Dear design office,

We build automation for injection moulders and sell it through dealers. We need a six-axis robot arm with a hand that carries insert bars between two moulding machines and a rack. We expect to sell 400 a year.

The arm must carry 20 kg, hand included, with the centre of gravity up to 80 mm beyond the flange and 80 mm off its axis. Its reach is 1.8 m to the wrist centre. It sets the bar down 1.2 m above the floor and 1.4 m from its own axis, with the scraper handles hanging. The three main axes need at least 150°/s and the wrist axes 300°/s. The base must swing 300°, and the hand must turn a full turn either way. We want the arm to repeat within 0.2 mm.

The loaded bar weighs 3 kg and measures 356 x 86 x 39.5 mm. Each broad face has a 10 mm hole and a 10 mm slot, 100 mm apart and 23 mm above the lower edge, with a 13.5 mm hole midway between them.

The halls have water mist and release agent, so we ask for IP54. If power fails, the arm must not drop and the hand must not let go. After a weekend switched off, it must start without homing.

Tools fit ISO 9409-1-50-4-M6. Our floor plates take four M20 anchors on a 348 mm square. The cabinet supplies 200 V three-phase servo power, 24 V and 5 V, and the hall has air at 6 bar. Dealers' fitters use a small crane, so the arm with its hand may weigh no more than 280 kg.

The works cost should stay below €16,000 without the cabinet. We are a foundry and machine shop. We cannot grind gear teeth, and any special tooling must pay for itself at this volume.

Regards,
Head of product

---

**What the load asks of each axis**

The load can lie √(180² + 80²) = 197 mm from the wrist centre if the flange is 100 mm out. That is 20 × 9.81 × 0.197 = 39 N m on J4 and J5, and 16 N m on J6. The worst case for J2 and J3 is the arm stretched out level. I estimate 39 kg for the upper arm, 33 for the elbow, 17 for the forearm and 4 for the wrist.

- J2: 9.81 × (39 × 0.39 + 33 × 0.83 + 17 × 1.32 + 4 × 1.61 + 20 × 1.80) = about 1,050 N m.
- J3: 9.81 × (33 × 0.06 + 17 × 0.55 + 4 × 0.84 + 20 × 1.03) = about 350 N m.

J1 stands upright, so weight asks no torque of it, but acceleration does.

**Reach and shoulder height**

The shoulder stands 200 mm forward of J1, the upper arm is 770 mm long, and the wrist lies 835 mm along a forearm set 100 mm above J3. The reach is 200 + 770 + √(835² + 100²) = 1,811 mm.

With the hand pointing down, the bar's pins hang 295 mm below the wrist centre. A 500 mm shoulder would reach 1.47 m at the set-down height, only 70 mm to spare. At 700 mm it reaches 1.60 m, so the base is tall.

**Where the motors go**

J5 and J6 could be driven by shafts from the elbow. Motors out in the forearm and wrist add only about 20 N m to J3 (1.75 kg at 0.54 m and 1.2 kg at 0.84 m). They leave the middle of J4 free for cables, so I put them there.

A balancer on J2 would save torque, but a 1,225 N m reducer already covers 1,050. I leave it out, which also saves cost.

A fork round the elbow would be stiffer than an arm on one side, but needs a second bearing and a wider casting. I hang the arm on one side and make it a closed box. When it stands upright it passes J1's torque on as twist. At the 2,450 N m peak, 8 mm walls round a 120 × 37 mm middle line bear 2,450,000 / (2 × 4,440 × 8) = 34 MPa. Near the two core windows I estimate 85 MPa. That reverses with each hard start and stop, and the fatigue strength of sand-cast A356-T6 is only about 60 MPa. The windows' rims must grow or J1's peak torque come down, and the arm then be tested.

**Six drives**

Efficiency is taken as 0.85 for cycloidal gears and 0.66 for hypoid and strain wave gears.

- J1: 12 N m motor, ratio 135, rated 980 N m by the reducer, 165°/s. The stretched arm and rotor make about 210 kg m², so the 2,450 N m peak reaches full speed in about 0.25 s.
- J2: the same motor, 12 × 121 × 0.85 = 1,234 N m, rated 1,225, 165°/s.
- J3: 4 × 115 × 0.85 = 391 N m, rated 390, 175°/s.
- J4: 1.27 × 85 × 0.66 = 71 N m, rated 58, 350°/s.
- J5: 1.27 × 72 × 0.66 = 60 N m, 340°/s.
- J6: 0.64 × 51 × 0.66 = 21.5 N m, rated 21, 520°/s. Its bearing takes 124 N m of tilt and sees about 30.

J1, J3 and J4 have hollow gears, so a spur pair sets each motor aside by 112, 62.5 and 62 mm. The pairs lie ahead of the reducers, where their backlash counts least. At J1, 0.1 mm at the teeth becomes 0.1 / 88 / 36.75 × 1,811 = 0.06 mm at full reach.

Reducers, motors, bearings and the hypoid set are bought. J1 and J2 share one motor type, and J4 and J5 another. Both choices serve the cost limit.

**Castings and gears this shop can make**

Dies for castings this large would not pay at 400 a year, so the large pieces are sand cast and milled. Most of their outer walls have 1° of draft, and most machined faces about 3 mm of stock. The base does not move and is cast iron. The castings above it are aluminium A356, which keeps the moving mass down. The load-bearing ones among these arrive in the T6 condition.

The upper arm and elbow housing are each clamped in a milling fixture of their own, which the shop makes before the first castings are milled. I estimate that this saves a quarter of an hour of lining up on each casting. That is 2 × 400 / 4 = 200 hours a year, more than the two fixtures should take to make.

The gears cannot be ground after hardening. They are finish-hobbed in tempered 42CrMo4 and sent out for gas nitriding, which leaves the flanks true. I estimate 450 MPa on the flanks at rated torque and 760 at peak, against 1,000 allowed.

**Stopping an arm that overruns**

J1 has a dog under the turret and a padded steel block on the base. The peak torque puts 2,450 / 0.148 = 16.6 kN on a blade 14 mm thick and 30 wide. With a lever of 22.5 mm this is 380 MPa. An overrun at full speed bends the blade, and the block is then renewed. J2 and J3 meet urethane pads 1° beyond their limits.

**A hand that locates the bar**

Two air slides close on the bar. The rear slide is rated 310 N and stops on its own steel end stop. Its finger carries two pins for the hole and the slot. The front slide presses with 190 N, so it cannot push the datum back. A double-solenoid valve stays where it was when power fails. A rotary union lets the hand turn 450° either way without winding its air hoses.

**Cables through turning joints**

The harness rises through a pipe of 49 mm bore in J1, loops across J2, and passes bores of 31 mm at J3 and 20 mm at J4. J4 twists it 200° each way over 558 mm, about 360° per metre. That is hard on jacketed cable, so I use loose fine-stranded cores in sleeves, tied at mid-travel. J5 has no such length, so 315 mm of the J6 wires lie in the wrist as a flat coil that winds like a clock spring.

The valve sits in a box above the forearm, and its hoses run outside in a conduit with slack for J4. Four D cells in the base keep the encoder counts.

**Building and servicing it**

The order runs upward: base, J1 reducer, turret, upper arm, elbow. The J4 gear cartridge goes in from the front. The wrist is built and shimmed on the bench, then mounted on the forearm. The main harness is built on its connector plate and fed in ahead of it. Most covers then close on rubber gaskets, and the hand is added. Every gear room has a grease inlet and an outlet. All but J3's outlet, which lies under the arm cover, can be reached with the covers on. Four M12 threads in the foot take lifting eyebolts.

**Check against the brief**

- 20 kg at the stated offset: met in torque on every axis; J3 has the least margin, 350 of 390 N m. The tilt on the main bearings of J1 to J5 is still to be checked against their ratings.
- Reach 1.8 m: met, 1,811 mm. Set-down point: met, 1.60 m available.
- Speeds: met; the slowest are 165°/s and 340°/s. Base swing: met, 340°. Hand: met, 450° either way.
- Repeatability 0.2 mm: to be tested.
- IP54: missed at the valve box, whose open 8 mm vent admits the 1 mm test wire. It needs a filter that still passes the valve's exhaust, which isn't in the model yet. The whole arm is then to be tested.
- Power failure: missed for the hand, not yet shown for the arm. All six motors have spring brakes; J2's must hold 1,050 / 121 = 8.7 N m and J3's 350 / 115 = 3.0 N m. Their torque isn't specified yet and must go into the motors' order. The valve keeps the hand closed, but only while the hall's air pressure lasts. A power cut can stop the compressor too, so before release each slide must get a spring that keeps hold of the loaded bar without air. With the hand on its side, the bar alone pushes on one finger with 3 × 9.81 = 29 N. The springs' force, their seats beside the 18 mm stroke and the thrust that they leave for opening have to be worked out, and the grip then tested. The model doesn't have these springs.
- Start without homing: met by absolute encoders and the cells, whose 10 Ah or more lasts over a year at under 1 mA.
- Tool flange: met, four M6 on a 50 mm circle and a 31.5 mm pilot. Floor anchors: met, 22 mm holes on a 348 mm square. Bar: met, two 10 mm pins 100 mm apart and a 12 mm pin. Supplies: met, 200 V motors, 24 V brakes and valve, 5 V encoders, air at 6 bar.
- Mass 280 kg: the budget is 230 kg, and I estimate 245 kg with the bar. Met on either figure, to be weighed.
- Cost: not costed; bought parts and shop hours must be added up against €16,000 before release. Sand patterns, the shared motor types and the missing balancer serve it.

Weak spots I accept:

- At this hand's pins, 295 mm from the wrist centre, about 13 kg already makes the 39 N m for which the wrist is sized.
- The J2 and J3 reducers are laid out with one outline and bolt circle; their seats may shift by some millimetres once the makes are chosen.
- The coiled J6 wires bend to about 15 mm radius, and their life must be tested.
- The J1 stop is spent after a full-speed overrun.

design.py (build123d, millimetres) builds the pieces and their assembly, and ends with product, the parts list, where each made piece names the folder of its shop programs. Its other words: bodies: what moves as one, the first standing still; joins: how the copies of a body hold; joints: a tree, each at 0 in the pose drawn; stops: copies that meet at the end of a range; couples: gears, screws, belts and cables; order: each copy with the way it comes from, and how far; show: about six seconds of the product at work; stands: false if it is held, hung or bolted down; mounted: what a wall, door or bench holds; yearly: how many are made in a year; spec: the ratings, loads, sizes and flows of such a product; drives: what moves each axis; tools: tool points with their payload; harnesses: wires and cables with their ends, holds and runs, cut to length; tolerances: datums, sizes and fits that matter, by piece. Part 1 of 5:

FILE: design.py
"""Six-axis handling robot with a long forearm, its valve box, its hand and the insert bar that it carries."""
import math
from bisect import bisect
from functools import cache
from itertools import accumulate
from typing import NamedTuple

from build123d import *


# ---------------------------------------------------------------- axes and pose
SHOULDER_X, SHOULDER_Z = 200, 700
ARM_LENGTH, ELBOW_OFFSET, FOREARM_LENGTH, FLANGE_DROP = 770, 100, 835, 100
SWING, LEAN, BEND = 90, 27.5, 88

FLOOR = Location()
SHOULDER = Pos(SHOULDER_X, 0, SHOULDER_Z)
ARM = SHOULDER * Rot(0, LEAN, 0)
ARM_HEAD = ARM * Pos(0, 0, ARM_LENGTH)
ELBOW = Pos(ARM_HEAD.position)
ROLL = ELBOW * Pos(0, 0, ELBOW_OFFSET)
WRIST = ROLL * Pos(FOREARM_LENGTH, 0, 0)
TILT = WRIST * Rot(0, BEND - 90, 0)

# ---------------------------------------------------------------- shop standards
DRAFT, STOCK = 1, 3  # sand castings
LEAD_IN, PLAY, PRESS = 0.5, 0.04, 0.02  # chamfer on seats and spigots; off a spigot; on a pressed shaft
WIDE_PLAY = 0.14  # off the spigots of the large reducers and of the nose
DOWEL_PLAY, DOWEL_POSITION = 0.02, 0.025  # a pair of dowels is pressed into H7 holes and slips into E7 ones; the zone that each hole lies in
BACKLASH = 0.025  # of the module, off each gear's teeth
PITCH = {3: 0.5, 4: 0.7, 5: 0.8, 6: 1, 8: 1.25, 10: 1.5, 12: 1.75, 20: 1.5}
CLEARANCE = {3: 3.4, 4: 4.5, 5: 5.5, 6: 6.6, 8: 9, 10: 11, 12: 13.5}
HEAD = {3: 5.5, 4: 7, 5: 8.5, 6: 10, 8: 13, 10: 16, 12: 18}  # ISO 4762
COUNTERBORE = {3: 6.5, 4: 8, 5: 10, 6: 11, 8: 14, 10: 18, 12: 20}
SOCKET = {3: 2.5, 4: 3, 5: 4, 6: 5, 8: 6, 10: 8, 12: 10}
WASHERED, WASHER, WASHER_SEAT = "ISO10644", (18, 2), 20  # M10 with a captive hardened washer, where the head bears on cast aluminium
SCRIBE_DEPTH, MASTER_PIN = 0.8, 8  # an axis is mastered where its two witness marks meet, or where a pin passes both its holes
KEYS = {9: (3, 3, 1.8), 12: (4, 4, 2.5), 14: (5, 5, 3), 22: (6, 6, 3.5)}  # DIN 6885 by shaft: width, height, depth in the shaft
CENTRE = ((0, 0),)
GASKET_T, GASKET = 1, 0.8  # the rubber under each cover of the wiring: as cut and drawn, and as the screws squeeze it
SPRING_ROOM, SPRING_BITE = 2, 0.3  # the end float of a centre gear, which a wave spring takes up; how far that is drawn into its seat

# ---------------------------------------------------------------- sketches and plain bodies
# A place across an axis is (y, z) on X, (x, z) on Y and (x, y) on Z.
PLANES = {"X": Plane.YZ, "Y": Plane.XZ, "Z": Plane.XY}


def sign(up):
    return 1 if up[0] == "+" else -1


def way(up):
    return Vector(*(sign(up) * (axis == up[1]) for axis in "XYZ"))


def level(axis, at):
    return PLANES[axis].offset(-at if axis == "Y" else at)


def spot(up, at, place=(0, 0), turn=0):
    """The location at a place on a level, with its z toward up and its x turned by turn in that level."""
    plane = level(up[1], at)
    origin = plane.from_local_coords(place)
    return Plane(origin, plane.from_local_coords(polar(1, turn, place)) - origin, way(up)).location


def polar(radius, angle, centre=(0, 0)):
    return centre[0] + radius * math.cos(math.radians(angle)), centre[1] + radius * math.sin(math.radians(angle))


def heading(a, b):
    return math.degrees(math.atan2(b[1] - a[1], b[0] - a[0]))


def circle_of(count, d, first=0, centre=(0, 0)):
    return tuple(polar(d / 2, first + 360 * k / count, centre) for k in range(count))


def grid(us, vs):
    return tuple((u, v) for u in us for v in vs)


def oblong(u0, u1, v0, v1, r=0):
    return [(u0, v0, r), (u1, v0, r), (u1, v1, r), (u0, v1, r)]


def around(centre, r, first, last):
    """The corners of an outline that follows a circle from one angle to another."""
    count = math.ceil(abs(last - first) / 120)
    step = (last - first) / count
    return [(*polar(r / math.cos(math.radians(step / 2)), first + step * (k + 0.5), centre), r) for k in range(count)]


def wrapped(before, centre, r, after):
    """From one corner on a tangent to a circle, counter-clockwise round it, and on a tangent to the next corner."""
    first, last = (heading(centre, c) + side * math.degrees(math.acos(r / math.dist(centre, c[:2]))) for c, side in ((before, 1), (after, -1)))
    return [before, *around(centre, r, first, first + (last - first) % 360), after]


def flipped(corners):
    return [(-u, *rest) for u, *rest in reversed(corners)]


def outline(corners):
    """A face from corners (u, v) or (u, v, radius)."""
    points, bends = [Vector(c[0], c[1]) for c in corners], []
    for k, corner in enumerate(corners):
        p, r = points[k], corner[2] if len(corner) > 2 else 0
        a, b = (points[k - 1] - p).normalized(), (points[(k + 1) % len(points)] - p).normalized()
        half = math.radians(a.get_angle(b)) / 2
        bends.append((p + a * (r / math.tan(half)), p + (a + b).normalized() * (r / math.sin(half) - r), p + b * (r / math.tan(half))) if r else (p,))
    edges = []
    for before, bend in zip(bends[-1:] + bends, bends):
        if (bend[0] - before[-1]).length > 1e-6:
            edges.append(Edge.make_line(before[-1], bend[0]))
        if len(bend) == 3:
            edges.append(Edge.make_three_point_arc(*bend))
    face = Face(Wire(edges))
    return face if face.normal_at().Z > 0 else Face(Wire([e.reversed() for e in reversed(edges)]))


def prism(axis, a, b, corners):
    return Solid.extrude(level(axis, a) * outline(corners), way("+" + axis) * (b - a))


def rod(axis, a, b, d, place=(0, 0), edge=0):
    solid = Solid.make_cylinder(d / 2, abs(b - a), Plane(spot("+" + axis, min(a, b), place)))
    return solid.fillet(edge, solid.edges().filter_by(GeomType.CIRCLE)) if edge else solid


def inset(corners, by):
    """The same outline, smaller all round."""
    points = [Vector(c[0], c[1]) for c in corners]
    hand = math.copysign(1, sum(a.cross(b).Z for a, b in zip(points[-1:] + points, points)))
    moved = []
    for k, corner in enumerate(corners):
        a, b = (points[k] - points[k - 1]).normalized(), (points[(k + 1) % len(points)] - points[k]).normalized()
        p = points[k] + Vector(0, 0, hand).cross(a + b) * (by / (1 + a.dot(b)))
        moved.append((p.X, p.Y, *(max(r - math.copysign(1, a.cross(b).Z * hand) * by, 0.5) for r in corner[2:] if r)))
    return moved


def drafted(axis, parting, ends, corners, edge=0, draft=DRAFT):
    """An outline drawn from the parting to one end or two, with draft, its far edges rounded."""
    halves = [hipped(axis, parting, corners, end, inset(corners, abs(end - parting) * math.tan(math.radians(draft))), edge) for end in ends]
    return halves[0].fuse(halves[1]) if len(halves) > 1 else halves[0]


def hipped(axis, a, foot, b, top, edge=0):
    """A body with sloping sides from one outline to another, its top edge rounded."""
    solid = Solid.make_loft([(level(axis, at) * outline(corners)).outer_wire() for at, corners in ((a, foot), (b, top))], ruled=True)
    far = max(solid.faces(), key=lambda f: f.center().dot(way("+" + axis) * (b - a)))
    return solid.fillet(edge, far.edges()) if edge else solid


def blended(builder, solid, r):
    """Adds a boss or rib, with a fillet where it meets the body."""
    add(solid)
    fillet(builder.edges(Select.NEW), r)


class Turned(NamedTuple):
    """A round piece: along its axis a level, a diameter, a level and so on, outside and inside."""
    axis: str
    outer: tuple
    inner: tuple = ()
    edge: float = LEAD_IN

    def line(self, inside=False):
        """(radius, level) along the outside or the bore, with a chamfer on each edge that stands out."""
        sizes, out = (self.inner, -1) if inside else (self.outer, 1)
        if not sizes:
            return [(0, self.outer[0]), (0, self.outer[-1])]
        radii, points = [d / 2 for d in sizes[1::2]], []
        for k, (r, a, b) in enumerate(zip(radii, sizes[::2], sizes[2::2])):
            proud = [self.edge and (not 0 <= n < len(radii) or (r - radii[n]) * out > 2.6 * self.edge) for n in (k - 1, k + 1)]
            points += [(r - out * self.edge, a), (r, a + self.edge)] if proud[0] else [(r, a)]
            points += [(r, b - self.edge), (r - out * self.edge, b)] if proud[1] else [(r, b)]
        return points


def revolved(sizes, mode=Mode.ADD):
    section = spot("+" + sizes.axis, 0) * (Plane.XZ * outline(sizes.line() + sizes.line(inside=True)[::-1]))
    revolve(section, Axis((0, 0, 0), way("+" + sizes.axis)), mode=mode)


# ---------------------------------------------------------------- machined features; up is the side that the tool comes from
class Flat(NamedTuple):
    """A face milled across the whole piece."""
    up: str
    floor: float

    def cutters(self):
        return [prism(self.up[1], self.floor, self.floor + 20 * sign(self.up), oblong(-1000, 1000, -1000, 1000))]


class Pocket(NamedTuple):
    """behind: cut from the far side, through a bore at its middle; root: the radius between floor and walls."""
    up: str
    top: float
    floor: float
    corners: list
    behind: bool = False
    root: float = 0

    def cutters(self):
        room = prism(self.up[1], self.floor, self.top, self.corners)
        return [room.fillet(self.root, min(room.faces(), key=lambda f: f.center().dot(way(self.up))).edges()) if self.root else room]


class Seat(NamedTuple):
    """A round recess with a flat floor. fit: an H7 bore with a lead-in; spigot: the diameter left standing in it; behind: cut from the far side."""
    up: str
    top: float
    floor: float
    d: float
    places: tuple = CENTRE
    fit: bool = False
    spigot: float = 0
    behind: bool = False

    def cutters(self):
        r, depth, inner = self.d / 2, abs(self.top - self.floor), self.spigot / 2
        mouth = [(r, -LEAD_IN), (r + LEAD_IN, 0)] if self.fit and not inner else [(r, 0)]
        nose = [(inner - LEAD_IN, 0), (inner, -LEAD_IN)] if self.fit and inner else [(inner, 0)]
        return sunk([(inner, -depth), (r, -depth), *mouth, *nose], self)


class Hole(NamedTuple):
    """A drilled hole. tap: the depth of its thread; sink: the diameter of its countersink; ream: the depth that is reamed to the fit; frame: that of a slanted face."""
    up: str
    top: float
    depth: float
    d: float
    places: tuple = CENTRE
    tap: float = 0
    sink: float = 0
    ream: float = 0
    fit: str = "H7"
    frame: Location = FLOOR
    point: int = 140  # the drill's angle

    @property
    def drill(self):
        return round(self.d - PITCH[self.d] + 0.01, 1) if self.tap else round(self.d - 0.2, 1) if self.ream else self.d

    def cutters(self):
        r, core, wide = self.d / 2, self.drill / 2, self.tap or self.ream
        step = [(core, -wide), (r, -wide)] if wide else []
        mouth = [(r, r - self.sink / 2), (self.sink / 2, 0)] if self.sink else [(r, 0)]
        return [self.frame * cutter for cutter in sunk([(0, -self.depth - core / math.tan(math.radians(self.point / 2))), (core, -self.depth), *step, *mouth, (0, 0)], self)]


def slip_holes(up, top, depth, dowel, places, ream):
    return Hole(up, top, depth, dowel + DOWEL_PLAY, places, ream=ream, fit="E7")


class Scribe(NamedTuple):
    """A witness mark: a V-groove from one place to another."""
    up: str
    top: float
    a: tuple
    b: tuple

    def cutters(self):
        length, high = math.dist(self.a, self.b), 3 * SCRIBE_DEPTH
        tip, mouth = (oblong(-r, length + r, -r, r, r) for r in (0.02, high))
        return [spot(self.up, self.top, self.a, heading(self.a, self.b)) * hipped("Z", -SCRIBE_DEPTH, tip, high - SCRIBE_DEPTH, mouth)]


def sunk(section, feature):
    cutter = Solid.revolve(Plane.XZ * outline(section), 360, Axis.Z)
    return [spot(feature.up, feature.top, place) * cutter for place in feature.places]


def machined(work):
    for features in work.values():
        for feature in features if isinstance(features, list) else [features]:
            add(feature.cutters(), mode=Mode.SUBTRACT, clean=False)


class Screws(NamedTuple):
    """A pattern of screws whose heads bear on a level and point toward up; grip is the thickness that they pass through."""
    up: str
    at: float
    places: tuple
    size: int
    length: int
    grip: float
    kind: str = "ISO4762"

    def holes(self, sunk_by=0):
        through = Hole(self.up, self.at, self.grip + 0.5, CLEARANCE[self.size], self.places, sink=2.24 * self.size * (self.kind == "ISO10642"))
        return [Seat(self.up, self.at + sign(self.up) * sunk_by, self.at, WASHER_SEAT if self.kind == WASHERED else COUNTERBORE[self.size], self.places), through] if sunk_by else [through]

    def spotfaced(self, depth):
        """The holes of a cover, drilled from its joint face."""
        back = "+-"[sign(self.up) > 0] + self.up[1]
        return [Hole(back, self.at - sign(self.up) * self.grip, self.grip + 0.5, CLEARANCE[self.size], self.places), self.holes(depth)[0]]

    def tapped(self, depth=None):
        depth = depth or math.ceil(self.length - self.grip + 2 * PITCH[self.size])
        return Hole(self.up, self.at - sign(self.up) * self.grip, math.ceil(depth + 2 * PITCH[self.size]), self.size, self.places, tap=depth)

    def port(self, depth, sunk_by=0):
        """The thread of a plug, and the passage that is drilled on behind it."""
        return Hole(self.up, self.at + sign(self.up) * sunk_by, depth, self.size, self.places, tap=sunk_by + self.length + 6)

    def about(self, centre):
        return self._replace(places=tuple((u + centre[0], v + centre[1]) for u, v in self.places))

    def at_spot(self, where, up):
        """The pattern of a bracket, on the piece that carries it."""
        points = [(where * Pos(*place, self.at)).position for place in self.places]
        return self._replace(up=up, at=points[0].dot(way("+" + up[1])), places=tuple(tuple(PLANES[up[1]].to_local_coords(p))[:2] for p in points))

    def fitted(self, *frames):
        return [frame * spot(self.up, self.at, place) * make_screw(self.kind, self.size, self.length) for frame in frames for place in self.places]


@cache
def make_screw(kind, size, length):
    r, tip, head = size / 2, min(0.12 * size, 0.6), HEAD[size] / 2
    rim, t = (WASHER[0] / 2, WASHER[1]) if kind == WASHERED else (head, 0)
    cap = [(head, t), (head, t + 0.9 * size), (head - 0.09 * size, t + size), (0, t + size)]
    top = {"ISO4762": [(r, 0), *cap], WASHERED: [(r, 0), (rim, 0), (rim, t), *cap], "ISO10642": [(r, -0.62 * size), (1.12 * size, 0), (0, 0)], "ISO4026": [(r, 0), (0, 0)]}[kind]
    flats, depth = (SOCKET[size], 0.55 * size) if kind in ("ISO4762", WASHERED) else (size / 2, 0.39 * size)
    with BuildPart() as screw:
        revolve(Plane.XZ * outline([(0, t - length), (r - tip, t - length), (r, t + tip - length), *top]), Axis.Z)
        with BuildSketch(Plane.XY.offset(top[-1][1])):
            RegularPolygon(flats / 2, 6, major_radius=False)
        extrude(amount=-depth, mode=Mode.SUBTRACT)
    return screw.part


# ---------------------------------------------------------------- gears, keys, bearings, seals
class Teeth(NamedTuple):
    """Involute spur teeth, 20 degrees, between two levels; one tooth lies on the first axis across."""
    module: float
    count: int
    a: float
    b: float

    @property
    def tip(self):
        return self.module * (self.count + 2)


def spacing(one, other):
    return one.module * (one.count + other.count) / 2


def meshed(one, at, turn, other, other_at):
    """The turn of the other gear at which it meshes with the one."""
    line = heading(at, other_at)
    return line + 180 + (180 - (turn - line) * one.count) / other.count


def toothed(axis, teeth):
    pitch = teeth.module * teeth.count / 2
    base, root, top = pitch * math.cos(math.radians(20)), pitch - 1.25 * teeth.module, pitch + 1.1 * teeth.module
    involute = lambda r: math.degrees(math.tan(math.acos(base / r)) - math.acos(base / r))
    half_gap = lambda r: 90 / teeth.count + math.degrees(BACKLASH / teeth.count) + involute(max(r, base)) - involute(pitch)
    radii = [max(base, root), (max(base, root) + top) / 2, top]
    with BuildSketch(level(axis, teeth.a), mode=Mode.PRIVATE) as gaps:
        with BuildLine():
            for side in (1, -1):
                ThreePointArc(*(polar(r, side * half_gap(r)) for r in radii))
                if root < base:
                    Line(*(polar(r, side * half_gap(r)) for r in (root, base)))
            for r in (root, top):
                ThreePointArc(*(polar(r, side * half_gap(r)) for side in (1, 0, -1)))
        make_face()
    gap = Solid.extrude(gaps.sketch.face(), way("+" + axis) * (teeth.b - teeth.a))
    add([gap.rotate(Axis((0, 0, 0), way("+" + axis)), 360 * (k + 0.5) / teeth.count) for k in range(teeth.count)], mode=Mode.SUBTRACT, clean=False)


def keyway_top(d):
    return d / 2 + KEYS[d][1] - KEYS[d][2] + 0.2


def keyway(axis, a, b, d):
    add(prism(axis, a, b, oblong(0, keyway_top(d), -KEYS[d][0] / 2, KEYS[d][0] / 2)), mode=Mode.SUBTRACT)


def key_seat(axis, a, b, d):
    """The seat of a parallel key, on the side of the first axis across."""
    half, depth = KEYS[d][0] / 2, KEYS[d][2]
    return Pocket("+Y", d / 2, d / 2 - depth, oblong(a, b, -half, half, half)) if axis == "X" else Pocket("+X", d / 2, d / 2 - depth, oblong(-half, half, a, b, half))


def make_key(seat):
    with BuildPart() as key:
        add(prism(seat.up[1], seat.floor, seat.floor + KEYS[2 * seat.top][1], seat.corners))
    return key.part


@cache
def make_ring(bore, outside, width, edge=0.0):
    with BuildPart() as ring:
        revolved(Turned("Z", (0, outside, width), (0, bore, width), edge))
    return ring.part


def make_inner_ring(bore, outside, width):  # a bearing is two rings, without its balls
    return make_ring(bore, bore + 0.32 * (outside - bore), width)


def make_outer_ring(bore, outside, width):
    return make_ring(bore + 0.32 * (outside - bore) + 0.1, outside, width, 0.3)


@cache
def make_grooved_ring(bore, outside, width, outer):
    d = bore + 0.32 * (outside - bore) + 0.1 * outer
    race = (0, d, width / 3 - 0.05 * outer, d + 2, 2 * width / 3 + 0.05 * outer, d, width)
    return round_piece(Turned("Z", (0, outside, width), race, 0.3) if outer else Turned("Z", race, (0, bore, width), 0))


@cache
def make_lip_seal(bore, outside, width):
    r, rim = bore / 2, outside / 2
    with BuildPart() as seal:  # DIN 3760; its rim is drawn at the size of the bore, without the oversize that it is sold with
        revolve(Plane.XZ * outline([(rim, 0), (rim, width), (r + 0.6, width), (r - 0.1, 2), (r + 0.6, 1), (r + 2, 1), (r + 2, width - 2), (rim - 1.5, width - 2), (rim - 1.5, 0)]), Axis.Z)
    return seal.part


class ORing(NamedTuple):
    """An O-ring in the groove of a face that looks toward up."""
    up: str
    at: float
    bore: float
    cord: float

    def groove(self):
        return Seat(self.up, self.at, self.at - sign(self.up) * 0.8 * self.cord, self.bore + 2.3 * self.cord, spigot=self.bore - 0.3 * self.cord)

    def fitted(self, *frames):
        return [frame * spot(self.up, self.at - sign(self.up) * 0.4 * self.cord) * make_o_ring(self.bore, self.cord) for frame in frames]


@cache
def make_o_ring(bore, cord):
    with BuildPart() as ring:
        Torus((bore + cord) / 2, cord / 2)
    return ring.part


class Gasket(NamedTuple):
    """A flat gasket, self-adhesive on one side, on the face that its cover's screws go into; ports: the places where grease passes it."""
    screws: Screws
    rim: list
    openings: tuple = ()
    ports: tuple = ()

    @property
    def levels(self):
        face = self.screws.tapped().top
        return sorted((face, face + sign(self.screws.up) * GASKET_T))

    @property
    def holes(self):
        return Hole("+" + self.screws.up[1], self.levels[1], GASKET_T + 1, CLEARANCE[self.screws.size], self.screws.places + self.ports)


def make_gasket(gasket):
    (a, b), up = gasket.levels, gasket.holes.up
    return flat_piece(up[1], a, b, gasket.rim, {"openings": [Pocket(up, b, a, opening) for opening in gasket.openings], "holes": gasket.holes})


def make_wave_spring(bore, outside, t, waves=4):
    rise = (SPRING_ROOM + SPRING_BITE - t) / 2
    rims = [Edge.make_spline([Vector(*polar(d / 2, a), rise - polar(rise, waves * a)[0]) for a in range(0, 360, 15)], periodic=True) for d in (bore, outside)]
    with BuildPart() as spring:
        add(Solid.extrude(Face.make_surface_from_curves(*rims), (0, 0, t)))
    return spring.part


def make_nipple(d, length):
    with BuildPart() as nipple:  # DIN 3405 funnel head; its ball and spring are left out
        revolved(Turned("Z", (-length, d, 1)))
        with BuildSketch():
            RegularPolygon(d / 2 + 1.5, 6, major_radius=False)
        extrude(amount=3)
        machined({"funnel": Hole("+Z", 3, length + 4, 3, sink=d - 1)})
    return nipple.part


# ---------------------------------------------------------------- servo motors: flange face at z = 0, shaft toward +z, sockets toward +x
class Servo(NamedTuple):
    frame: int
    flange: int  # thickness
    body: int  # across the flats
    length: int  # without the encoder's cap
    cap: int
    pilot: int
    pilot_h: float
    pcd: int
    screw: tuple  # size, length
    shaft: int
    shoulder: int
    shaft_end: int
    end_screw: int
    cord: float

    def screws(self, up="-Z", at=0, centre=(0, 0), turn=0):
        return Screws(up, at + sign(up) * self.flange, circle_of(4, self.pcd, 45 + turn, centre), *self.screw, self.flange)

    @property
    def corners(self):
        """Across the body's cut corners."""
        return self.pcd - HEAD[self.screw[0]] - 2

    @property
    def key(self):
        return key_seat("Z", self.shoulder + 3, self.shaft_end - 2, self.shaft)

    @property
    def o_ring(self):
        return ORing("+Z", 0, self.pilot + 3, self.cord)

    @property
    def washer(self):
        return self.end_screw + 0.3, self.shaft + 4, 1.5

    @property
    def retainer(self):
        return Screws("+Z", self.shaft_end + 2.5, CENTRE, self.end_screw, {3: 8, 4: 10, 6: 16}[self.end_screw], 2.5)

    @property
    def brake(self):
        """The levels of the brake, against the rear wall."""
        return 5 - self.length, 5 - round(0.78 * self.length)

    @property
    def sockets(self):
        """Mouth and way out of the power socket and of the encoder socket."""
        if self.frame > 100:
            return [((self.body / 2 + 3 + SOCKET_NECK, 0, z - self.length), (1, 0, 0)) for z in (20, -24)]
        return [((self.body / 2 + 6, y, -self.flange - 20), (0, 0, -1)) for y in (-8, 8)]


SOCKET_PLATE, SOCKET_NECK = (38, 17), 8  # the oval that carries a main motor's sockets
MAIN_MOTOR = Servo(130, 16, 128, 243, 60, 110, 5, 145, (8, 30), 22, 8, 58, 6, 2.5)
ELBOW_MOTOR = Servo(80, 9, 80, 165, 30, 70, 3, 90, (5, 20), 14, 5, 35, 4, 1.5)
WRIST_MOTOR = Servo(60, 8, 60, 112, 22, 50, 3, 70, (4, 16), 9, 4, 23, 3, 1.5)
FLANGE_MOTOR = Servo(60, 8, 54, 96, 20, 50, 3, 70, (4, 16), 9, 4, 23, 3, 1.5)


def octagon(flats, corners, r=0):
    """Across the flats and across the cut corners."""
    a, b = flats / 2, corners / math.sqrt(2) - flats / 2
    return [(u, v, r) for u, v in ((a, -b), (a, b), (b, a), (-b, a), (-a, b), (-a, -b), (-b, -a), (b, -a))]


@cache
def make_stator(motor):
    half, corners, side = motor.frame / 2, motor.corners, motor.body / 2
    with BuildPart() as stator:
        add(prism("Z", -motor.flange, 0, oblong(-half, half, -half, half, motor.frame / 12)))
        add(prism("Z", -motor.length, -motor.flange, octagon(motor.body - 3, corners - 3)))  # lamination stack
        for a, b in ((-motor.length, -round(0.81 * motor.length)), (-round(0.22 * motor.length), -motor.flange)):  # end shields
            add(prism("Z", a, b, octagon(motor.body, corners, 2)))
        revolved(Turned("Z", (-1, motor.pilot - PLAY, motor.pilot_h)))
        (x, _, z), out = motor.sockets[0]
        if out[0]:
            add(prism("X", side - 4, x - SOCKET_NECK, oblong(-18, 18, z - 18, z + 18, 4)))
            with BuildSketch(Plane((x, 0, -motor.length - 2), (0, 0, 1), out)):
                Ellipse(*SOCKET_PLATE)
            extrude(amount=-SOCKET_NECK)
        else:
            add(prism("Z", z, -motor.flange - 2, oblong(side - 3, x + 6, -16, 16, 2)))
        add(rod("Z", motor.brake[1], -motor.flange - 8, motor.body / 2 + 1), mode=Mode.SUBTRACT)  # air gap
        add(rod("Z", *motor.brake, 0.75 * motor.body), mode=Mode.SUBTRACT)
        add(rod("Z", -motor.length, motor.pilot_h, motor.shaft + 4 + PLAY), mode=Mode.SUBTRACT)
        machined({"flange": [*motor.screws().holes(), motor.o_ring.groove()]})
    return stator.part


@cache
def make_rotor(motor):
    journal = motor.shaft + 4
    with BuildPart() as rotor:
        revolved(Turned("Z", (-motor.length - 8, journal, motor.brake[1] + 0.1, motor.body / 2, -motor.flange - 8.1, journal, motor.shoulder, motor.shaft - PLAY / 2, motor.shaft_end)))
        machined({"shaft end": [motor.key, motor.retainer.tapped()]})
    return rotor.part


@cache
def make_brake(motor):
    a, b = motor.brake
    with BuildPart() as brake:  # coil body, lining, pressure plate
        revolved(Turned("Z", (a, 0.75 * motor.body, b - 7, 0.6 * motor.body, b - 3, 0.72 * motor.body, b), (a, motor.shaft + 5, b), 0))
    return brake.part


@cache
def make_encoder(motor):
    a, b = -motor.length - motor.cap / 2, -motor.length
    with BuildPart() as encoder:  # board, and the housing of the code disc
        revolved(Turned("Z", (a, 0.68 * motor.body, a + 1.6, 0.55 * motor.body, b), (a, motor.shaft + 5, b), 0))
    return encoder.part


@cache
def make_encoder_cap(motor):
    foot, step, top, d = -motor.length, -motor.length - round(0.75 * motor.cap), -motor.length - motor.cap, motor.body - 3
    with BuildPart() as cap:
        add(hipped("Z", foot, octagon(d, d, d / 8), step, octagon(0.96 * d, 0.96 * d, d / 8), d / 30))
        add(hipped("Z", step + 1, octagon(0.86 * d, 0.86 * d, d / 12), top, octagon(0.82 * d, 0.82 * d, d / 12), d / 40))
        (x, _, z), out = motor.sockets[1]
        if out[0]:
            add(prism("X", d / 2 - 8, x - SOCKET_NECK, oblong(-19, 19, z - 17, z + 19, 4)))
            machined({"sunk screw heads": Seat("-Z", top, top + 3, 8, circle_of(4, 0.74 * d, 22.5), spigot=5.5)})
        add(rod("Z", top + 5, foot, 0.74 * d), mode=Mode.SUBTRACT)
    return cap.part


def pinion_sizes(motor, teeth, hub):
    return Turned("Z", (motor.shoulder, hub, teeth.a, teeth.tip, teeth.b), (motor.shoulder, motor.shaft, teeth.b))


def keyed_gear(sizes, teeth):
    with BuildPart() as gear:
        revolved(sizes)
        toothed(sizes.axis, teeth)
        keyway(sizes.axis, sizes.inner[0], sizes.inner[-1], sizes.inner[1])
    return gear.part


def round_piece(sizes, work=None, teeth=None):
    with BuildPart() as piece:
        revolved(sizes)
        if teeth:
            toothed(sizes.axis, teeth)
        machined(work or {})
    return piece.part


def flat_piece(axis, a, b, corners, work=None):
    with BuildPart() as piece:
        extrude(level(axis, a) * outline(corners), b - a, dir=way("+" + axis))
        machined(work or {})
    return piece.part


# ---------------------------------------------------------------- brackets that the cables are tied to: foot on z = 0
TIE_T, TIE_H, TIE_FOOT, TIE_STEP, TIE_END, TIE_AT, TIE_HALF, TONGUE_HALF = 3, 18, 8, 13, 44, 34, 20, 8
TIE_SCREWS = Screws("+Z", TIE_T, grid((0,), (-13, 13)), 5, 10, TIE_T)
ANGLE_FOOT, ANGLE_SHOULDER, ANGLE_H, BASE_ANGLE_H, BASE_ANGLE_T = -34, -14, 36, 130, 5
ANGLE_SCREWS = TIE_SCREWS.about((-26, 0))
BASE_ANGLE_SCREWS = Screws("+Z", BASE_ANGLE_T, grid((-24,), (-10, 10)), 5, 10, BASE_ANGLE_T)
CLIP_T, CONDUIT_CLIP_SCREW, WIRE_CLIP_SCREW = 1.2, Screws("+Z", 2.4, CENTRE, 4, 8, 2.4), Screws("+Z", 2.4, CENTRE, 3, 8, 2.4)


def tongued(heel, shoulder, end):
    """A foot that narrows to a tongue."""
    side = [(heel, -TIE_HALF, 2), (shoulder, -TIE_HALF, 2), (shoulder, -TONGUE_HALF, 2), (end, -TONGUE_HALF, 2)]
    return side + [(u, -v, r) for u, v, r in reversed(side)]


@cache
def make_tie_bracket():
    t, x = TIE_T, TIE_STEP
    with BuildPart() as bracket:
        add(prism("Y", -TIE_HALF, TIE_HALF, [(-TIE_FOOT, 0), (x + t, 0, 2 * t), (x + t, TIE_H - t, t), (TIE_END, TIE_H - t), (TIE_END, TIE_H), (x, TIE_H, 2 * t), (x, t, t), (-TIE_FOOT, t)]))
        add(prism("Z", 0, TIE_H, tongued(-TIE_FOOT, TIE_FOOT, TIE_END)), mode=Mode.INTERSECT)
        machined({"screw holes": TIE_SCREWS.holes()})
    return bracket.part


def tie_angle(height, screws):
    t = screws.grip
    with BuildPart() as angle:
        add(prism("Y", -TIE_HALF, TIE_HALF, [(ANGLE_FOOT, 0), (0, 0, 2 * t), (0, height), (-t, height), (-t, t, t), (ANGLE_FOOT, t)]))
        add(prism("Z", 0, height, tongued(ANGLE_FOOT, ANGLE_SHOULDER, 10)), mode=Mode.INTERSECT)
        fillet(angle.edges().filter_by(Axis.X).group_by(Axis.Z)[-1], 2)
        machined({"screw holes": screws.holes()})
    return angle.part


def make_tie_angle():
    return tie_angle(ANGLE_H, ANGLE_SCREWS)


def make_base_tie_angle():
    return tie_angle(BASE_ANGLE_H, BASE_ANGLE_SCREWS)


class Clip(NamedTuple):
    """A nylon P-clip: its screw at the origin of where, the bundle along x."""
    where: Location
    bore: float
    screw: Screws

    @property
    def eye(self):
        return 0, self.bore / 2 + self.screw.size + 2, self.bore / 2 + CLIP_T


def make_clip(clip):
    half, (_, y, z) = clip.screw.size + 1, clip.eye
    with BuildPart() as piece:
        add([rod("X", -half, half, clip.bore + 2 * CLIP_T, (y, z)), prism("X", -half, half, oblong(-half, y, 0, clip.screw.grip))])
        add(rod("X", -half, half, clip.bore, (y, z)), mode=Mode.SUBTRACT)
        machined({"screw hole": clip.screw.holes()})
    return piece.part


# ---------------------------------------------------------------- base; heights from the floor
FOOT, FOOT_H, ANCHOR_SQUARE = 416, 27, 348
DRUM_D, DRUM_TOP, DRUM_WALL, DRUM_ROOF = 332, 405, 9, 30
GUSSET_X, GUSSET_W, GUSSET_TOP = 114, 16, 200
NAME_PAD, NAME_PAD_Y = oblong(-47, 47, 280, 368, 5), -171
SIDE_BOX_X, SIDE_BOX_HALF, SIDE_BOX_Z = -176, 95, (80, 322)
SIDE_WINDOW = oblong(-68, 68, 108, 294, 16)
REAR_BOX_Y, REAR_BOX, REAR_WINDOW = 184, oblong(-98, 98, 62, 238, 10), oblong(-72, 72, 88, 212, 14)
PIPE_D, PIPE_BORE, PIPE_FLANGE_D = 55, 49, 92
PIPE_FLANGE_T, PIPE_SUNK = 5, 0.5
J1_SEAT, J1_SPIGOT = DRUM_TOP - 4, 170
J1_CARRIER_SCREWS = Screws("+Z", 455, circle_of(9, 140, 10), 10, 70, 455 - J1_SEAT)
PIPE_SEAT = J1_SEAT - PIPE_SUNK - PIPE_FLANGE_T
PIPE_SCREWS = Screws("+Z", J1_SEAT - PIPE_SUNK, circle_of(3, 76, 30), 4, 12, PIPE_FLANGE_T, "ISO10642")
STOP_X, STOP_Y, STOP_SEAT, STOP_STEP = 50, (-163, -133), DRUM_TOP - 5, DRUM_TOP + 19  # the J1 stop stands in a slot, whose walls take the blow
J1_STOP_SCREWS = Screws("+Z", STOP_STEP, grid((-29, 29), (-147,)), 10, 40, STOP_STEP - STOP_SEAT)
PIPE_O_RING = ORing("+Z", PIPE_SEAT, 63, 2)
J1_DRAIN_AT, J1_MASTER = (-72, -12), (136, 129)  # the pin hole's radius and angle on the turret
J1_OUTLET = Screws("-X", 3 - DRUM_D / 2, ((J1_DRAIN_AT[1], 388),), 10, 10, 0, "ISO4026")
EARTH_LUG, BASE_EARTH = oblong(46, 80, 100, 130, 5), spot("-X", SIDE_BOX_X + 14, (57, 119), 90)  # in a corner of the side window, which is shut last
# The whole robot is lifted, its arm folded over the foot, by slings on four DIN 580 M12 eyebolts of 340 kg each, which come out once it is anchored
LIFTING_THREADS = Hole("-Z", 0, FOOT_H + 7, 12, grid((-186, 186), (-128, 128)), tap=FOOT_H + 3)
BOND_SCREW = Screws("+Z", 1, CENTRE, 5, 8, 1)
PLATE_T, BATTERY_PLATE_X, CONNECTOR_PLATE_Y = 5, SIDE_BOX_X - GASKET, REAR_BOX_Y + GASKET
BATTERY_PLATE_SCREWS = Screws("-X", BATTERY_PLATE_X - PLATE_T, grid((-80, 80), (96, 201, 306)), 5, 12, PLATE_T + GASKET)
CONNECTOR_PLATE_SCREWS = Screws("+Y", CONNECTOR_PLATE_Y + PLATE_T, grid((-84, 0, 84), (75, 225)), 5, 12, PLATE_T + GASKET)
BASE_WORK = {
    "mounting face": Flat("-Z", 0),
    "top face": Flat("+Z", DRUM_TOP),
    "reducer seat": Seat("+Z", DRUM_TOP, J1_SEAT, J1_SPIGOT, fit=True),
    "pipe seat": [Seat("+Z", J1_SEAT, PIPE_SEAT, PIPE_FLANGE_D, fit=True), Seat("+Z", PIPE_SEAT, DRUM_TOP - DRUM_ROOF - 2, 58)],
    "pipe seal": PIPE_O_RING.groove(),
    "reducer threads": J1_CARRIER_SCREWS.tapped(),
    "pipe threads": PIPE_SCREWS.tapped(),
    "stop seat": [Pocket("+Z", DRUM_TOP, STOP_SEAT, oblong(-STOP_X - 0.1, STOP_X + 0.1, STOP_Y[0] - 12, STOP_Y[1] + 6.5, 6.5)), J1_STOP_SCREWS.tapped()],
    "mastering hole": Hole("+Z", DRUM_TOP, 15, MASTER_PIN, (polar(J1_MASTER[0], J1_MASTER[1] - SWING),), sink=MASTER_PIN + 1, ream=12),
    "grease outlet": [Hole("+Z", J1_SEAT, 14, 8, (J1_DRAIN_AT,)), Seat("-X", J1_OUTLET.at - 4, J1_OUTLET.at, 14, J1_OUTLET.places), J1_OUTLET.port(96)],
    "anchor holes": Hole("-Z", 0, FOOT_H + 2, 22, grid(*[(-ANCHOR_SQUARE / 2, ANCHOR_SQUARE / 2)] * 2)),  # for M20
    "lifting threads": LIFTING_THREADS,
    "battery plate face": Pocket("-X", SIDE_BOX_X - 8, SIDE_BOX_X, oblong(-SIDE_BOX_HALF - 42, SIDE_BOX_HALF + 42, SIDE_BOX_Z[0] - 14, SIDE_BOX_Z[1] + 42, 42)),
    "battery plate threads": BATTERY_PLATE_SCREWS.tapped(),
    "connector plate face": Pocket("+Y", REAR_BOX_Y + 6, REAR_BOX_Y, oblong(-103, 103, 52, 250, 11)),
    "connector plate threads": CONNECTOR_PLATE_SCREWS.tapped(),
    "earth lug": [Pocket("-X", SIDE_BOX_X, BASE_EARTH.position.X, oblong(36, 69, 107, 140, 6.5)), BOND_SCREW.at_spot(BASE_EARTH, "-X").tapped()],
}


@cache
def base_body():
    """The outside as cast; the mould parts at y = 0."""
    half = FOOT / 2
    with BuildPart() as body:
        add(drafted("Y", 0, (-half, half), oblong(-half - 4, half + 4, -STOCK - 2.5, FOOT_H, 5), 4))
        add(prism("Z", -20, 40, [(-half - 10, 0), *oblong(-half, half, -half - 1, half + 1, 14)[:2], (half + 10, 0), *oblong(-half, half, -half - 1, half + 1, 14)[2:]]), mode=Mode.INTERSECT)
        blended(body, rod("Z", 0, DRUM_TOP + STOCK + 4, DRUM_D, edge=12) & drafted("Y", 0, (-half, half), oblong(-half, half, 0, DRUM_TOP + STOCK + 2.5)), 8)
        blended(body, drafted("Y", -140, (NAME_PAD_Y,), NAME_PAD, 2), 2.5)
        blended(body, drafted("Y", 0, (-SIDE_BOX_HALF, SIDE_BOX_HALF), oblong(SIDE_BOX_X - STOCK - 2, -110, SIDE_BOX_Z[0] - 2, SIDE_BOX_Z[1] + 2, 8), 4), 5)
        blended(body, drafted("Y", 110, (REAR_BOX_Y + STOCK,), REAR_BOX, 2), 5)
        slope = [(half - 9, 15), (half - 10, FOOT_H + 10, 8), (105, GUSSET_TOP + 20)]
        for x in (-GUSSET_X, GUSSET_X):
            rib = prism("X", x - 20, x + 20, slope + flipped(slope)) & drafted("Y", 0, (-half, half), oblong(x - GUSSET_W / 2 - 3, x + GUSSET_W / 2 + 3, 0, 250))
            blended(body, rib.fillet(4, [e for e in rib.edges() - rib.edges().filter_by(Axis.X) if abs(e.center().Y) > 110 and e.center().Z > 16]), 3)
    return body.part


@cache
def base_room():
    with BuildPart() as room:
        add(rod("Z", -30, DRUM_TOP - DRUM_ROOF, DRUM_D - 2 * DRUM_WALL, edge=18))
        add(rod("Z", 300, DRUM_TOP + 20, 50))
        add(prism("X", SIDE_BOX_X - 20, -100, SIDE_WINDOW) - prism("X", BASE_EARTH.position.X - STOCK, -100, EARTH_LUG))
        add(prism("Y", 100, REAR_BOX_Y + STOCK, REAR_WINDOW))
    return room.part


def make_base():
    with BuildPart() as base:
        add(base_body())
        add(base_room(), mode=Mode.SUBTRACT)
        machined(BASE_WORK)
    return base.part


# ---------------------------------------------------------------- J1 drive and turret; heights from the floor
NECK_D, TURRET_FOOT, DECK, MOTOR_PAD = 254, 466, 521, 553
TAIL, TAIL_FOOT = [(-208, 0), (-205, -48, 14), (-158, -112, 14), (-40, -120), (-40, 120), (-158, 112, 14), (-205, 48, 14)], 496
BOW_X, BOW_FOOT = 226, 480
TAIL_PAD, BOW_FLANK = oblong(-220, -176, DECK - 8, DECK + 7, 3), ((128, -88), (BOW_X, -22))
BOW_HOLES = Hole("-Y", 0, 7, 5, grid((16,), (484, 501)), frame=Pos(*BOW_FLANK[0]) * Rot(0, 0, heading(*BOW_FLANK)), point=118)  # square to the flank
RING_D, RING_Y, DISH_D, DISH_FLOOR = 230, (30, 82), 182, 55
J2_CENTRE = (SHOULDER_X, SHOULDER_Z)
J1_PINION, J1_WHEEL = Teeth(2, 24, 47, 67), Teeth(2, 88, 488, 504)
J1_MOTOR_AT = polar(spacing(J1_PINION, J1_WHEEL), 250)
J1_RATIO, J1_CASE_SPIGOT, J1_BEARING, J1_BEARING_Z, J1_SEAL, J1_SEAL_Z = 36.75, 210, (65, 85, 10), (436, 510), (PIPE_D, 72, 8), 525
PIPE_TOP = J1_SEAL_Z + 9
J1_SPRING, J1_SPRING_Z = (74, 84, 0.6), J1_BEARING_Z[1] + J1_BEARING[2]
PIPE_CAP_D, PIPE_CAP_Z, PIPE_CAP_FIT = 80, (PIPE_TOP + 4, PIPE_TOP + 10), 0.8
PIPE_CAP_HOLES = [Hole("+Z", PIPE_CAP_Z[1], 7, d, (at,)) for d, at in ((13.5, (11, -6)), (16, (-9, 6)))]
J1_CASE_SCREWS = Screws("+Z", 509, tuple(polar(116.5, a) for a in (*range(70, 191, 15), *range(295, 356, 15))), 10, 60, 509 - TURRET_FOOT, WASHERED)
J1_MOTOR_SCREWS = MAIN_MOTOR.screws("+Z", MOTOR_PAD, J1_MOTOR_AT)
J1_WHEEL_SCREWS = Screws("+Z", J1_WHEEL.b, circle_of(6, 93), 5, 25, J1_WHEEL.b - J1_WHEEL.a, "ISO10642")
J1_PINION_SCREW = Screws("+Z", J1_PINION.b + 5, CENTRE, 6, 25, 14, "ISO10642")
J1_O_RINGS = ORing("-Z", J1_SEAT, 158, 2.5), ORing("+Z", TURRET_FOOT, 213, 2.5)  # outside the carrier's screws, which stand in grease; inside the case's
J1_MOTOR = spot("-Z", MOTOR_PAD, J1_MOTOR_AT)
J1_WHEEL_TURN = Rot(0, 0, meshed(J1_PINION, J1_MOTOR_AT, 0, J1_WHEEL, (0, 0)))
DOG_AT, DOG_SEAT, DOG_SHANK, DOG_BOSS = (-148, 0), TAIL_FOOT + 3, 32, 58  # the bore of the boss takes the blow; the screw only keeps the dog in
DOG_SCREW = Screws("+Z", DOG_SEAT + 12, (DOG_AT,), 12, 30, 12)
# The blade bears the drive's peak torque at 380 MPa. An overrun at speed bends it, which takes the energy, and the stop is then renewed
STOP_BLOCK, STOP_TOP, BLADE_HALF, BLADE_ROOT, BUFFER_T = oblong(-STOP_X, STOP_X, *STOP_Y), 462, 7, 5, 6
BUFFERS = [Pos(0, sum(STOP_Y) / 2) * Rot(0, 0, turn) for turn in (0, 180)]
STOP_HALF, STOP_LONG, STOP_H, STOP_PAD_T = 21, 38, 45, 8  # the blocks on the upper arm, with a urethane pad on each flank
J2_RANGE, J3_RANGE, OVERRUN = (-90, 160), (-70, 200), 1  # the pads touch this far beyond the controller's limits
J2_STOP_R, J3_STOP_R, LUG_Y = 184, 135, 98


def pad_face(centre, angle, r, side):
    """The place at radius r on the face of a stop's pad, when its block lies at that angle from the centre."""
    return polar(STOP_HALF + STOP_PAD_T, angle + 90 * side, polar(r, angle, centre))


REAR_LUG = [(*pad_face(J2_CENTRE, 90 - J2_RANGE[0] + OVERRUN, r, 1), 4) for r in (114, 204)] + [(-4, 634, 10), (78, 582, 4)]
FRONT_LUG = [(*pad_face(J2_CENTRE, 90 - J2_RANGE[1] - OVERRUN, r, -1), 3) for r in (203, 165)] + [(180, 534, 6), (180, 498, 6)]
CASE_D, CASE_SPIGOT, CASE_PCD, CARRIER_D = 222, 182, 200, 160
CASE_Y, CARRIER_FACE = (76, 82, 102, 140), 150
J2_CASE_SCREWS = Screws("+Y", 93, circle_of(16, CASE_PCD, 11.25), 8, 25, 11)
J2_MOTOR_SCREWS = MAIN_MOTOR.screws("-Y", DISH_FLOOR, J2_CENTRE)
EYE_AT, EYE_SEAT = (SHOULDER_X, 62), SHOULDER_Z + RING_D / 2 - 2
J1_PLUG = Screws("-Y", J1_MOTOR_AT[1] - 53, ((-42, 497),), 10, 10, 0, "ISO4026")
J2_OUTLET = Screws("+X", SHOULDER_X + RING_D / 2 - 2, ((67, SHOULDER_Z),), 10, 10, 0, "ISO4026")
J2_OUTLET_PORT = J2_OUTLET.port(83, 2)
MOTOR_TIE = spot("-Y", RING_Y[0] + 2, (92, 572), 70)
SHELF_Y, SHELF_Z, SHELF_FOOT, SHELF_T = 76, 556, 525, 5
SHELF = [(68, SHELF_Y), (124, SHELF_Y), (124, 116, 10), (40, 212, 6), (-66, 212, 6), (-66, 112, 6), (68, 112, 6)]
SHELF_SLOTS = [oblong(*sides, 2) for sides in ((-36, -30, 120, 144), (4, 28, 180, 186))]
SHELF_SCREWS = Screws("+Y", SHELF_Y + SHELF_T, grid((82, 110), (534,)), 6, 16, SHELF_T)

TURRET_WORK = {
    "J1 face": Flat("-Z", TURRET_FOOT),
    "J1 seat": Seat("-Z", TURRET_FOOT, TURRET_FOOT + 5, J1_CASE_SPIGOT, fit=True),
    "centre bearing seat": [Seat("-Z", 504, 508, 104), Seat("-Z", 508, J1_SPRING_Z + SPRING_ROOM, J1_BEARING[1], fit=True)],
    "dog seat": [Seat("-Z", TURRET_FOOT, DOG_SEAT, DOG_SHANK, (DOG_AT,), fit=True), *DOG_SCREW.spotfaced(14)],
    "mastering hole": Hole("+Z", DECK, DECK - TAIL_FOOT + 3, MASTER_PIN, (polar(*J1_MASTER),), ream=DECK - TAIL_FOOT + 1),
    "J1 motor face": Pocket("+Z", MOTOR_PAD + 8, MOTOR_PAD, oblong(-120, 42, -186, 22, 11)),
    "J1 motor seat": [Seat("+Z", MOTOR_PAD, MOTOR_PAD - 6, MAIN_MOTOR.pilot, (J1_MOTOR_AT,), fit=True), J1_MOTOR_SCREWS.tapped()],
    "seal seat": [Seat("+Z", MOTOR_PAD, PIPE_CAP_Z[0], PIPE_CAP_D), Seat("+Z", PIPE_CAP_Z[0], J1_SEAL_Z, J1_SEAL[1], fit=True), Seat("+Z", J1_SEAL_Z, J1_SPRING_Z, 60)],
    "J1 bolt circle": [Seat("+Z", MOTOR_PAD, 525, WASHER_SEAT, J1_CASE_SCREWS.places[7:9]), *J1_CASE_SCREWS.spotfaced(16)],
    "eyebolt seat": [Seat("+Z", EYE_SEAT + 4, EYE_SEAT, 28, (EYE_AT,)), Hole("+Z", EYE_SEAT, 23, 10, (EYE_AT,), tap=20)],
    "J2 witness mark": Scribe("+Z", EYE_SEAT, (SHOULDER_X, 76), (SHOULDER_X, 88)),
    "J2 face": Seat("+Y", RING_Y[1] + 6, RING_Y[1], RING_D, (J2_CENTRE,)),
    "J2 seat": [Seat("+Y", RING_Y[1], RING_Y[1] - 2, CASE_SPIGOT, (J2_CENTRE,), fit=True), Seat("+Y", RING_Y[1] - 2, CASE_Y[0] - 1, CASE_SPIGOT, (J2_CENTRE,), spigot=CARRIER_D - 1),
                J2_CASE_SCREWS.about(J2_CENTRE).tapped()],
    "J2 motor seat": [Seat("-Y", RING_Y[0] - 1, DISH_FLOOR, DISH_D, (J2_CENTRE,)), Seat("-Y", DISH_FLOOR, DISH_FLOOR + 6, MAIN_MOTOR.pilot, (J2_CENTRE,), fit=True), J2_MOTOR_SCREWS.tapped()],
    "shelf seat": [Pocket("+Y", SHELF_Y + 6, SHELF_Y, oblong(62, 130, 522, 562, 11)), SHELF_SCREWS.tapped()],
    "bracket seat": [Pocket("-Y", RING_Y[0] - 1, RING_Y[0] + 2, oblong(52, 122, 550, 596, 11)), TIE_SCREWS.at_spot(MOTOR_TIE, "-Y").tapped()],
    "grease port": [Seat("-Y", J1_PLUG.at - 4, J1_PLUG.at, 14, J1_PLUG.places), J1_PLUG.tapped(16)],
}
NECK = [(BOW_X - 3, 500, 5), *wrapped((BOW_X - 3, 525, 20), J2_CENTRE, RING_D / 2, (58, 500, 5))]


@cache
def turret_body():
    """The outside as cast; the mould parts at y = 0, and a core forms the near side of the ring."""
    low, (mx, my) = TURRET_FOOT - STOCK - 2, J1_MOTOR_AT
    with BuildPart() as body:
        add(rod("Z", low, DECK, NECK_D + 6))
        add(prism("Z", low, DECK, [(30, -125), (*BOW_FLANK[0], 60), (*BOW_FLANK[1], 12), (BOW_X + 1, 0), (BOW_X - 1, 80, 8), (30, 122)]))
        add(prism("Z", low, DECK, TAIL) & drafted("Y", 0, (-125, 125), oblong(-220, 0, TAIL_FOOT, DECK + 9)))
        add(rod("Z", low, DECK, DOG_BOSS, DOG_AT))
        add(drafted("Y", 0, (-135, 135), [(-230, low), (142, low), (160, BOW_FOOT - 8, 20), (240, BOW_FOOT + 2), (240, DECK), (-230, DECK)]), mode=Mode.INTERSECT)
        add([rod("Z", low + 3, DECK + 8, 110, J1_MOTOR_AT), prism("Z", low + 3, DECK + 8, [(mx - 54, my - 9), (mx + 54, my - 9), (mx + 62, -60), (mx - 62, -60)])])  # round the pinion
        add(drafted("Y", 0, (my - 70, 12), oblong(mx - 73, mx + 73, DECK - 7, MOTOR_PAD + STOCK + 2, 4), 1))  # motor pad
        add(rod("Z", 500, MOTOR_PAD, 100) & drafted("Y", 0, (-60, 60), oblong(-60, 60, 490, PIPE_CAP_Z[1])))  # round the seal and the pipe's cap
        add(prism("Z", TAIL_FOOT, MOTOR_PAD, TAIL) & drafted("Y", 0, (-125, 125), TAIL_PAD))
        add(drafted("Y", RING_Y[0], (RING_Y[1] - 4,), NECK, 3))
        add(drafted("Y", RING_Y[1] - 10, (RING_Y[1] + STOCK,), around(J2_CENTRE, RING_D / 2 - 1.5, 0, 360)))
        add(hipped("Z", DECK - 8, [(128, -62, 14), (BOW_X - 5, -16, 10), (BOW_X - 5, 45, 4), (124, 45, 4)], 600, [(150, 22, 8), (258, 24, 5), (258, 45, 4), (146, 45, 4)]))  # buttress under the ring
        add(drafted("Y", RING_Y[0] + 4, (LUG_Y,), REAR_LUG, 2) - rod("Z", DECK, SHOULDER_Z, 130))  # set back from the seal's seat
        add(drafted("Y", 0, (LUG_Y,), FRONT_LUG, 1))
    return body.part


@cache
def turret_room():
    with BuildPart() as room:
        add(rod("Z", 440, 506.5, 194, edge=4))
        add(rod("Z", 500, 570, 54))
        add(rod("Z", 480, 530, 180, edge=4) & prism("Z", 480, 540, oblong(-96, 2, -110, -4, 8)) - rod("Z", 480, 540, 118))  # under the motor pad
        add(prism("Z", 440, 508, [(114, -78, 6), (208, -18, 8), (208, 66, 8), (112, 86, 6), (138, 0, 100)]))  # under the bow
        add(hipped("Z", 500, oblong(146, 204, -6, 62, 8), 562, oblong(152, 200, 24, 60, 8), 5))  # in the buttress
        add(rod("Z", 474, 570, 84, J1_MOTOR_AT, 4))
    return room.part


@cache
def turret_dish():
    with BuildPart() as dish:
        add(rod("Y", 10, DISH_FLOOR - STOCK, DISH_D - 2 * STOCK, J2_CENTRE, 4))
        add(rod("Y", 20, RING_Y[1] + STOCK, 70, J2_CENTRE))
    return dish.part


def make_turret():
    with BuildPart() as turret:
        add(turret_body())
        add([turret_room(), turret_dish()], mode=Mode.SUBTRACT)
        machined({**TURRET_WORK, "J2 grease outlet": J2_OUTLET_PORT, "bow holes": BOW_HOLES})
    return turret.part


J1_PIPE = Turned("Z", (PIPE_SEAT, PIPE_FLANGE_D - PLAY, PIPE_SCREWS.at, PIPE_D, PIPE_TOP), (PIPE_SEAT, PIPE_BORE, PIPE_TOP), 1)
J1_PINION_SIZES = pinion_sizes(MAIN_MOTOR, J1_PINION, 38)
J1_WHEEL_SIZES = Turned("Z", (J1_WHEEL.a, J1_WHEEL.tip, J1_WHEEL.b, 79, 509.5), (J1_WHEEL.a, 70, 509.5))
DOG, DOG_THREAD = Turned("Z", (441, 24, STOP_TOP + 2, DOG_SHANK - PLAY, DOG_SEAT)), DOG_SCREW._replace(places=CENTRE).tapped()
J1_STOP_WORK = {"steps": [Pocket("+Z", STOP_TOP, STOP_STEP, oblong(*xs, -178, -117, 11), root=BLADE_ROOT) for xs in ((-64, -BLADE_HALF), (BLADE_HALF, 64))],
                "screw holes": J1_STOP_SCREWS.holes(), "face holes": Hole("-Y", STOP_Y[0], 6, 5, grid((-27, 27), (DRUM_TOP + 10,)))}


def make_j1_pipe():
    return round_piece(J1_PIPE, {"screw holes": PIPE_SCREWS.holes()})


def make_pipe_cap():
    return round_piece(Turned("Z", (PIPE_CAP_Z[0], PIPE_CAP_D + PIPE_CAP_FIT, PIPE_CAP_Z[1]), edge=0), {"cable holes": PIPE_CAP_HOLES})


def make_j1_pinion():
    return keyed_gear(J1_PINION_SIZES, J1_PINION)


def make_j1_pinion_washer():
    return round_piece(Turned("Z", (J1_PINION.b, 28, J1_PINION_SCREW.at)), {"hole": J1_PINION_SCREW.holes()})


def make_j1_wheel():
    return round_piece(J1_WHEEL_SIZES, {"screw holes": J1_WHEEL_SCREWS.holes()}, J1_WHEEL)


def make_dog():
    return round_piece(DOG, {"thread": DOG_THREAD})


def make_j1_stop():
    return flat_piece("Z", STOP_SEAT, STOP_TOP, STOP_BLOCK, J1_STOP_WORK)


@cache
def make_buffer():
    return flat_piece("X", BLADE_HALF, BLADE_HALF + BUFFER_T, oblong(-14, 14, STOP_STEP + BLADE_ROOT, STOP_TOP, 2))


def make_j1_carrier():
    return round_piece(Turned("Z", (J1_SEAT, J1_SPIGOT - PLAY, 409, 186, 425, 196, 450, 186, 468), (J1_SEAT, 60, 434, 76, J1_BEARING_Z[0], J1_BEARING[1], 468)),
                       {"holes": [*J1_CARRIER_SCREWS.holes(13), J1_O_RINGS[0].groove()], "grease way": Hole("-Z", J1_SEAT, 68, 8, (J1_DRAIN_AT,))})


def make_j1_case():
    return round_piece(Turned("Z", (DRUM_TOP + 3, NECK_D, TURRET_FOOT, J1_CASE_SPIGOT - WIDE_PLAY, 470), (DRUM_TOP + 3, 186.1, 424.95, 196.1, 450.05, 186.1, 470)),
                       {"holes": [J1_CASE_SCREWS.tapped(), J1_O_RINGS[1].groove()]})


def make_j1_sun():
    return round_piece(Turned("Z", (436, J1_BEARING[0] + 0.01, 446, 70, 446.8, 82, 480, 106, J1_WHEEL.a, 70 - PLAY, 510, J1_BEARING[0] + 0.01, 520), (436, PIPE_D + 2, 520)), {"holes": J1_WHEEL_SCREWS.tapped()})


def make_eyebolt():
    with BuildPart() as eyebolt:  # DIN 580 M10, 230 kg: it lifts the turret alone, without the arm; the robot is slung from its foot
        revolved(Turned("Z", (-17, 10, 0, 25, 8)))
        with Locations(Pos(0, 0, 24) * Rot(0, 90, 0)):
            Torus(17.5, 5)
    return eyebolt.part


# ---------------------------------------------------------------- J2 drive and upper arm: z along the arm from J2
J2_RATIO = 121
J2_MOTOR = spot("+Y", DISH_FLOOR, J2_CENTRE, 180)
HUB_R, HEAD_R, WAIST = 118, 112, 70
ARM_Y, ARM_PARTING, WEB, WAIST_WEB = (105, 175), 150, (140, 152), 130
ARM_OUTLINE = [*wrapped((-WAIST, 207, 450), (0, 0), HUB_R, (WAIST, 207, 450)), *wrapped((WAIST, 607, 300), (0, ARM_LENGTH), HEAD_R, (-WAIST, 607, 300))]
SIDE_POCKET = [(58, 212, 6), (58, 572, 6), (7, 391, 120)]
ARM_POCKETS = [SIDE_POCKET, flipped(SIDE_POCKET), [(0, 408, 6), (57, 603, 7), (-57, 603, 7)], [(0, 374, 6), (-46, 212, 6), (46, 212, 6)]]
HUB_POCKET, HEAD_POCKET = [(42, 122, 6), (84, 92, 6), (56, 200, 6), (42, 200, 6)], [(34, 615, 6), (61, 615, 6), (71, 654, 6), (34, 654, 6)]
ARM_ROOM, ARM_WALL, ARM_WINDOWS, ARM_WINDOW_D = oblong(-50, 50, 244, 600, 14), 8, grid((0,), (320, 540)), 36  # a closed box behind the ribs carries the torsion
BACK_POCKET = oblong(-30, 30, 106, 204, 12)
CARRIER_SCREWS = Screws("+Y", ARM_Y[1] - 12, circle_of(12, 132, 15), 10, 30, 13, WASHERED)
CASE_O_RING, CARRIER_O_RING = ORing("-Y", CASE_Y[1], 184, 2), ORing("+Y", CARRIER_FACE, 110, 2.5)
J3_PIPE_D, J3_PIPE_FLANGE_D = 35, 72
J3_PIPE_SEAT = CARRIER_FACE + PIPE_SUNK + PIPE_FLANGE_T
J3_PIPE_SCREWS = Screws("-Y", CARRIER_FACE + PIPE_SUNK, circle_of(3, 56, 90), 4, 12, PIPE_FLANGE_T, "ISO10642")
J3_PIPE_O_RING = ORing("-Y", J3_PIPE_SEAT, 41, 2)
ARM_STOP, ARM_STOP_PAD = oblong(-STOP_HALF, STOP_HALF, -STOP_LONG / 2, STOP_LONG / 2, 4), (30, 20)
ARM_STOPS = [spot("-Y", y, (0, z)) for y, z in ((ARM_Y[0] + 14, J2_STOP_R), (ARM_Y[0] + 24, ARM_LENGTH - J3_STOP_R))]  # their feet, let into the arm
ARM_STOP_SCREW = Screws("+Z", STOP_H - 13, CENTRE, 12, 55, STOP_H - 13)
J2_MARK = spot("-Y", ARM_Y[0] + 2, (0, 140), 270)
J2_MARK_SCREW, J2_MARK_HALF = Screws("+Z", 2, CENTRE, 4, 8, 2), 13
J3_MASTER_AT, J3_DRAIN_AT = (68, -98), (0, 46)  # from J3
J3_OUTLET = Screws("+Y", ARM_Y[1], (J3_DRAIN_AT,), 10, 10, 0, "ISO4026")
J3_MASTER_HOLE = Hole("+Y", ARM_Y[1], 74, MASTER_PIN, ((J3_MASTER_AT[0], ARM_LENGTH + J3_MASTER_AT[1]),), ream=72)
ARM_EARTH = spot("+Y", ARM_Y[1], (28, 400), 270)
J2_PLUG = Screws("+Y", ARM_Y[1], CENTRE, 10, 10, 0, "ISO4026")
ARM_COVER_Y, ARM_COVER_WALL = 222, 4.5
ARM_COVER_RIM = [(-66, 262, 10), (66, 262, 10), *wrapped((66, 620, 200), (0, ARM_LENGTH), 100, (-66, 620, 200))]
ARM_COVER_SCREWS = Screws("+Y", ARM_Y[1] + 5, (*grid((-58, 58), (290, 450, 610)), *grid((-64, 64), (834,))), 5, 16, 5)
GATE_HALF, GATE_TOP, GROMMET_Z, GROMMET_EYE, GROMMET_BORE = 15, 214, (268, 286), (0, 201), 15.5  # the cover squeezes a split grommet round the bundle
ARM_GASKET = Gasket(ARM_COVER_SCREWS, ARM_COVER_RIM, (oblong(-45, 45, GROMMET_Z[1], 833, 35),))
ARM_TIE = spot("+Y", ARM_Y[1], (0, 222), 90)
BOTH_ENDS = ((0, 0), (0, ARM_LENGTH))


def let_in(where, across, along):
    """The pocket in the arm's front that locates a piece of these half sizes."""
    x, y, z = where.position
    return Pocket("-Y", ARM_Y[0] - 1, y, inset(oblong(x - across, x + across, z - along, z + along, 3.4), -0.1))
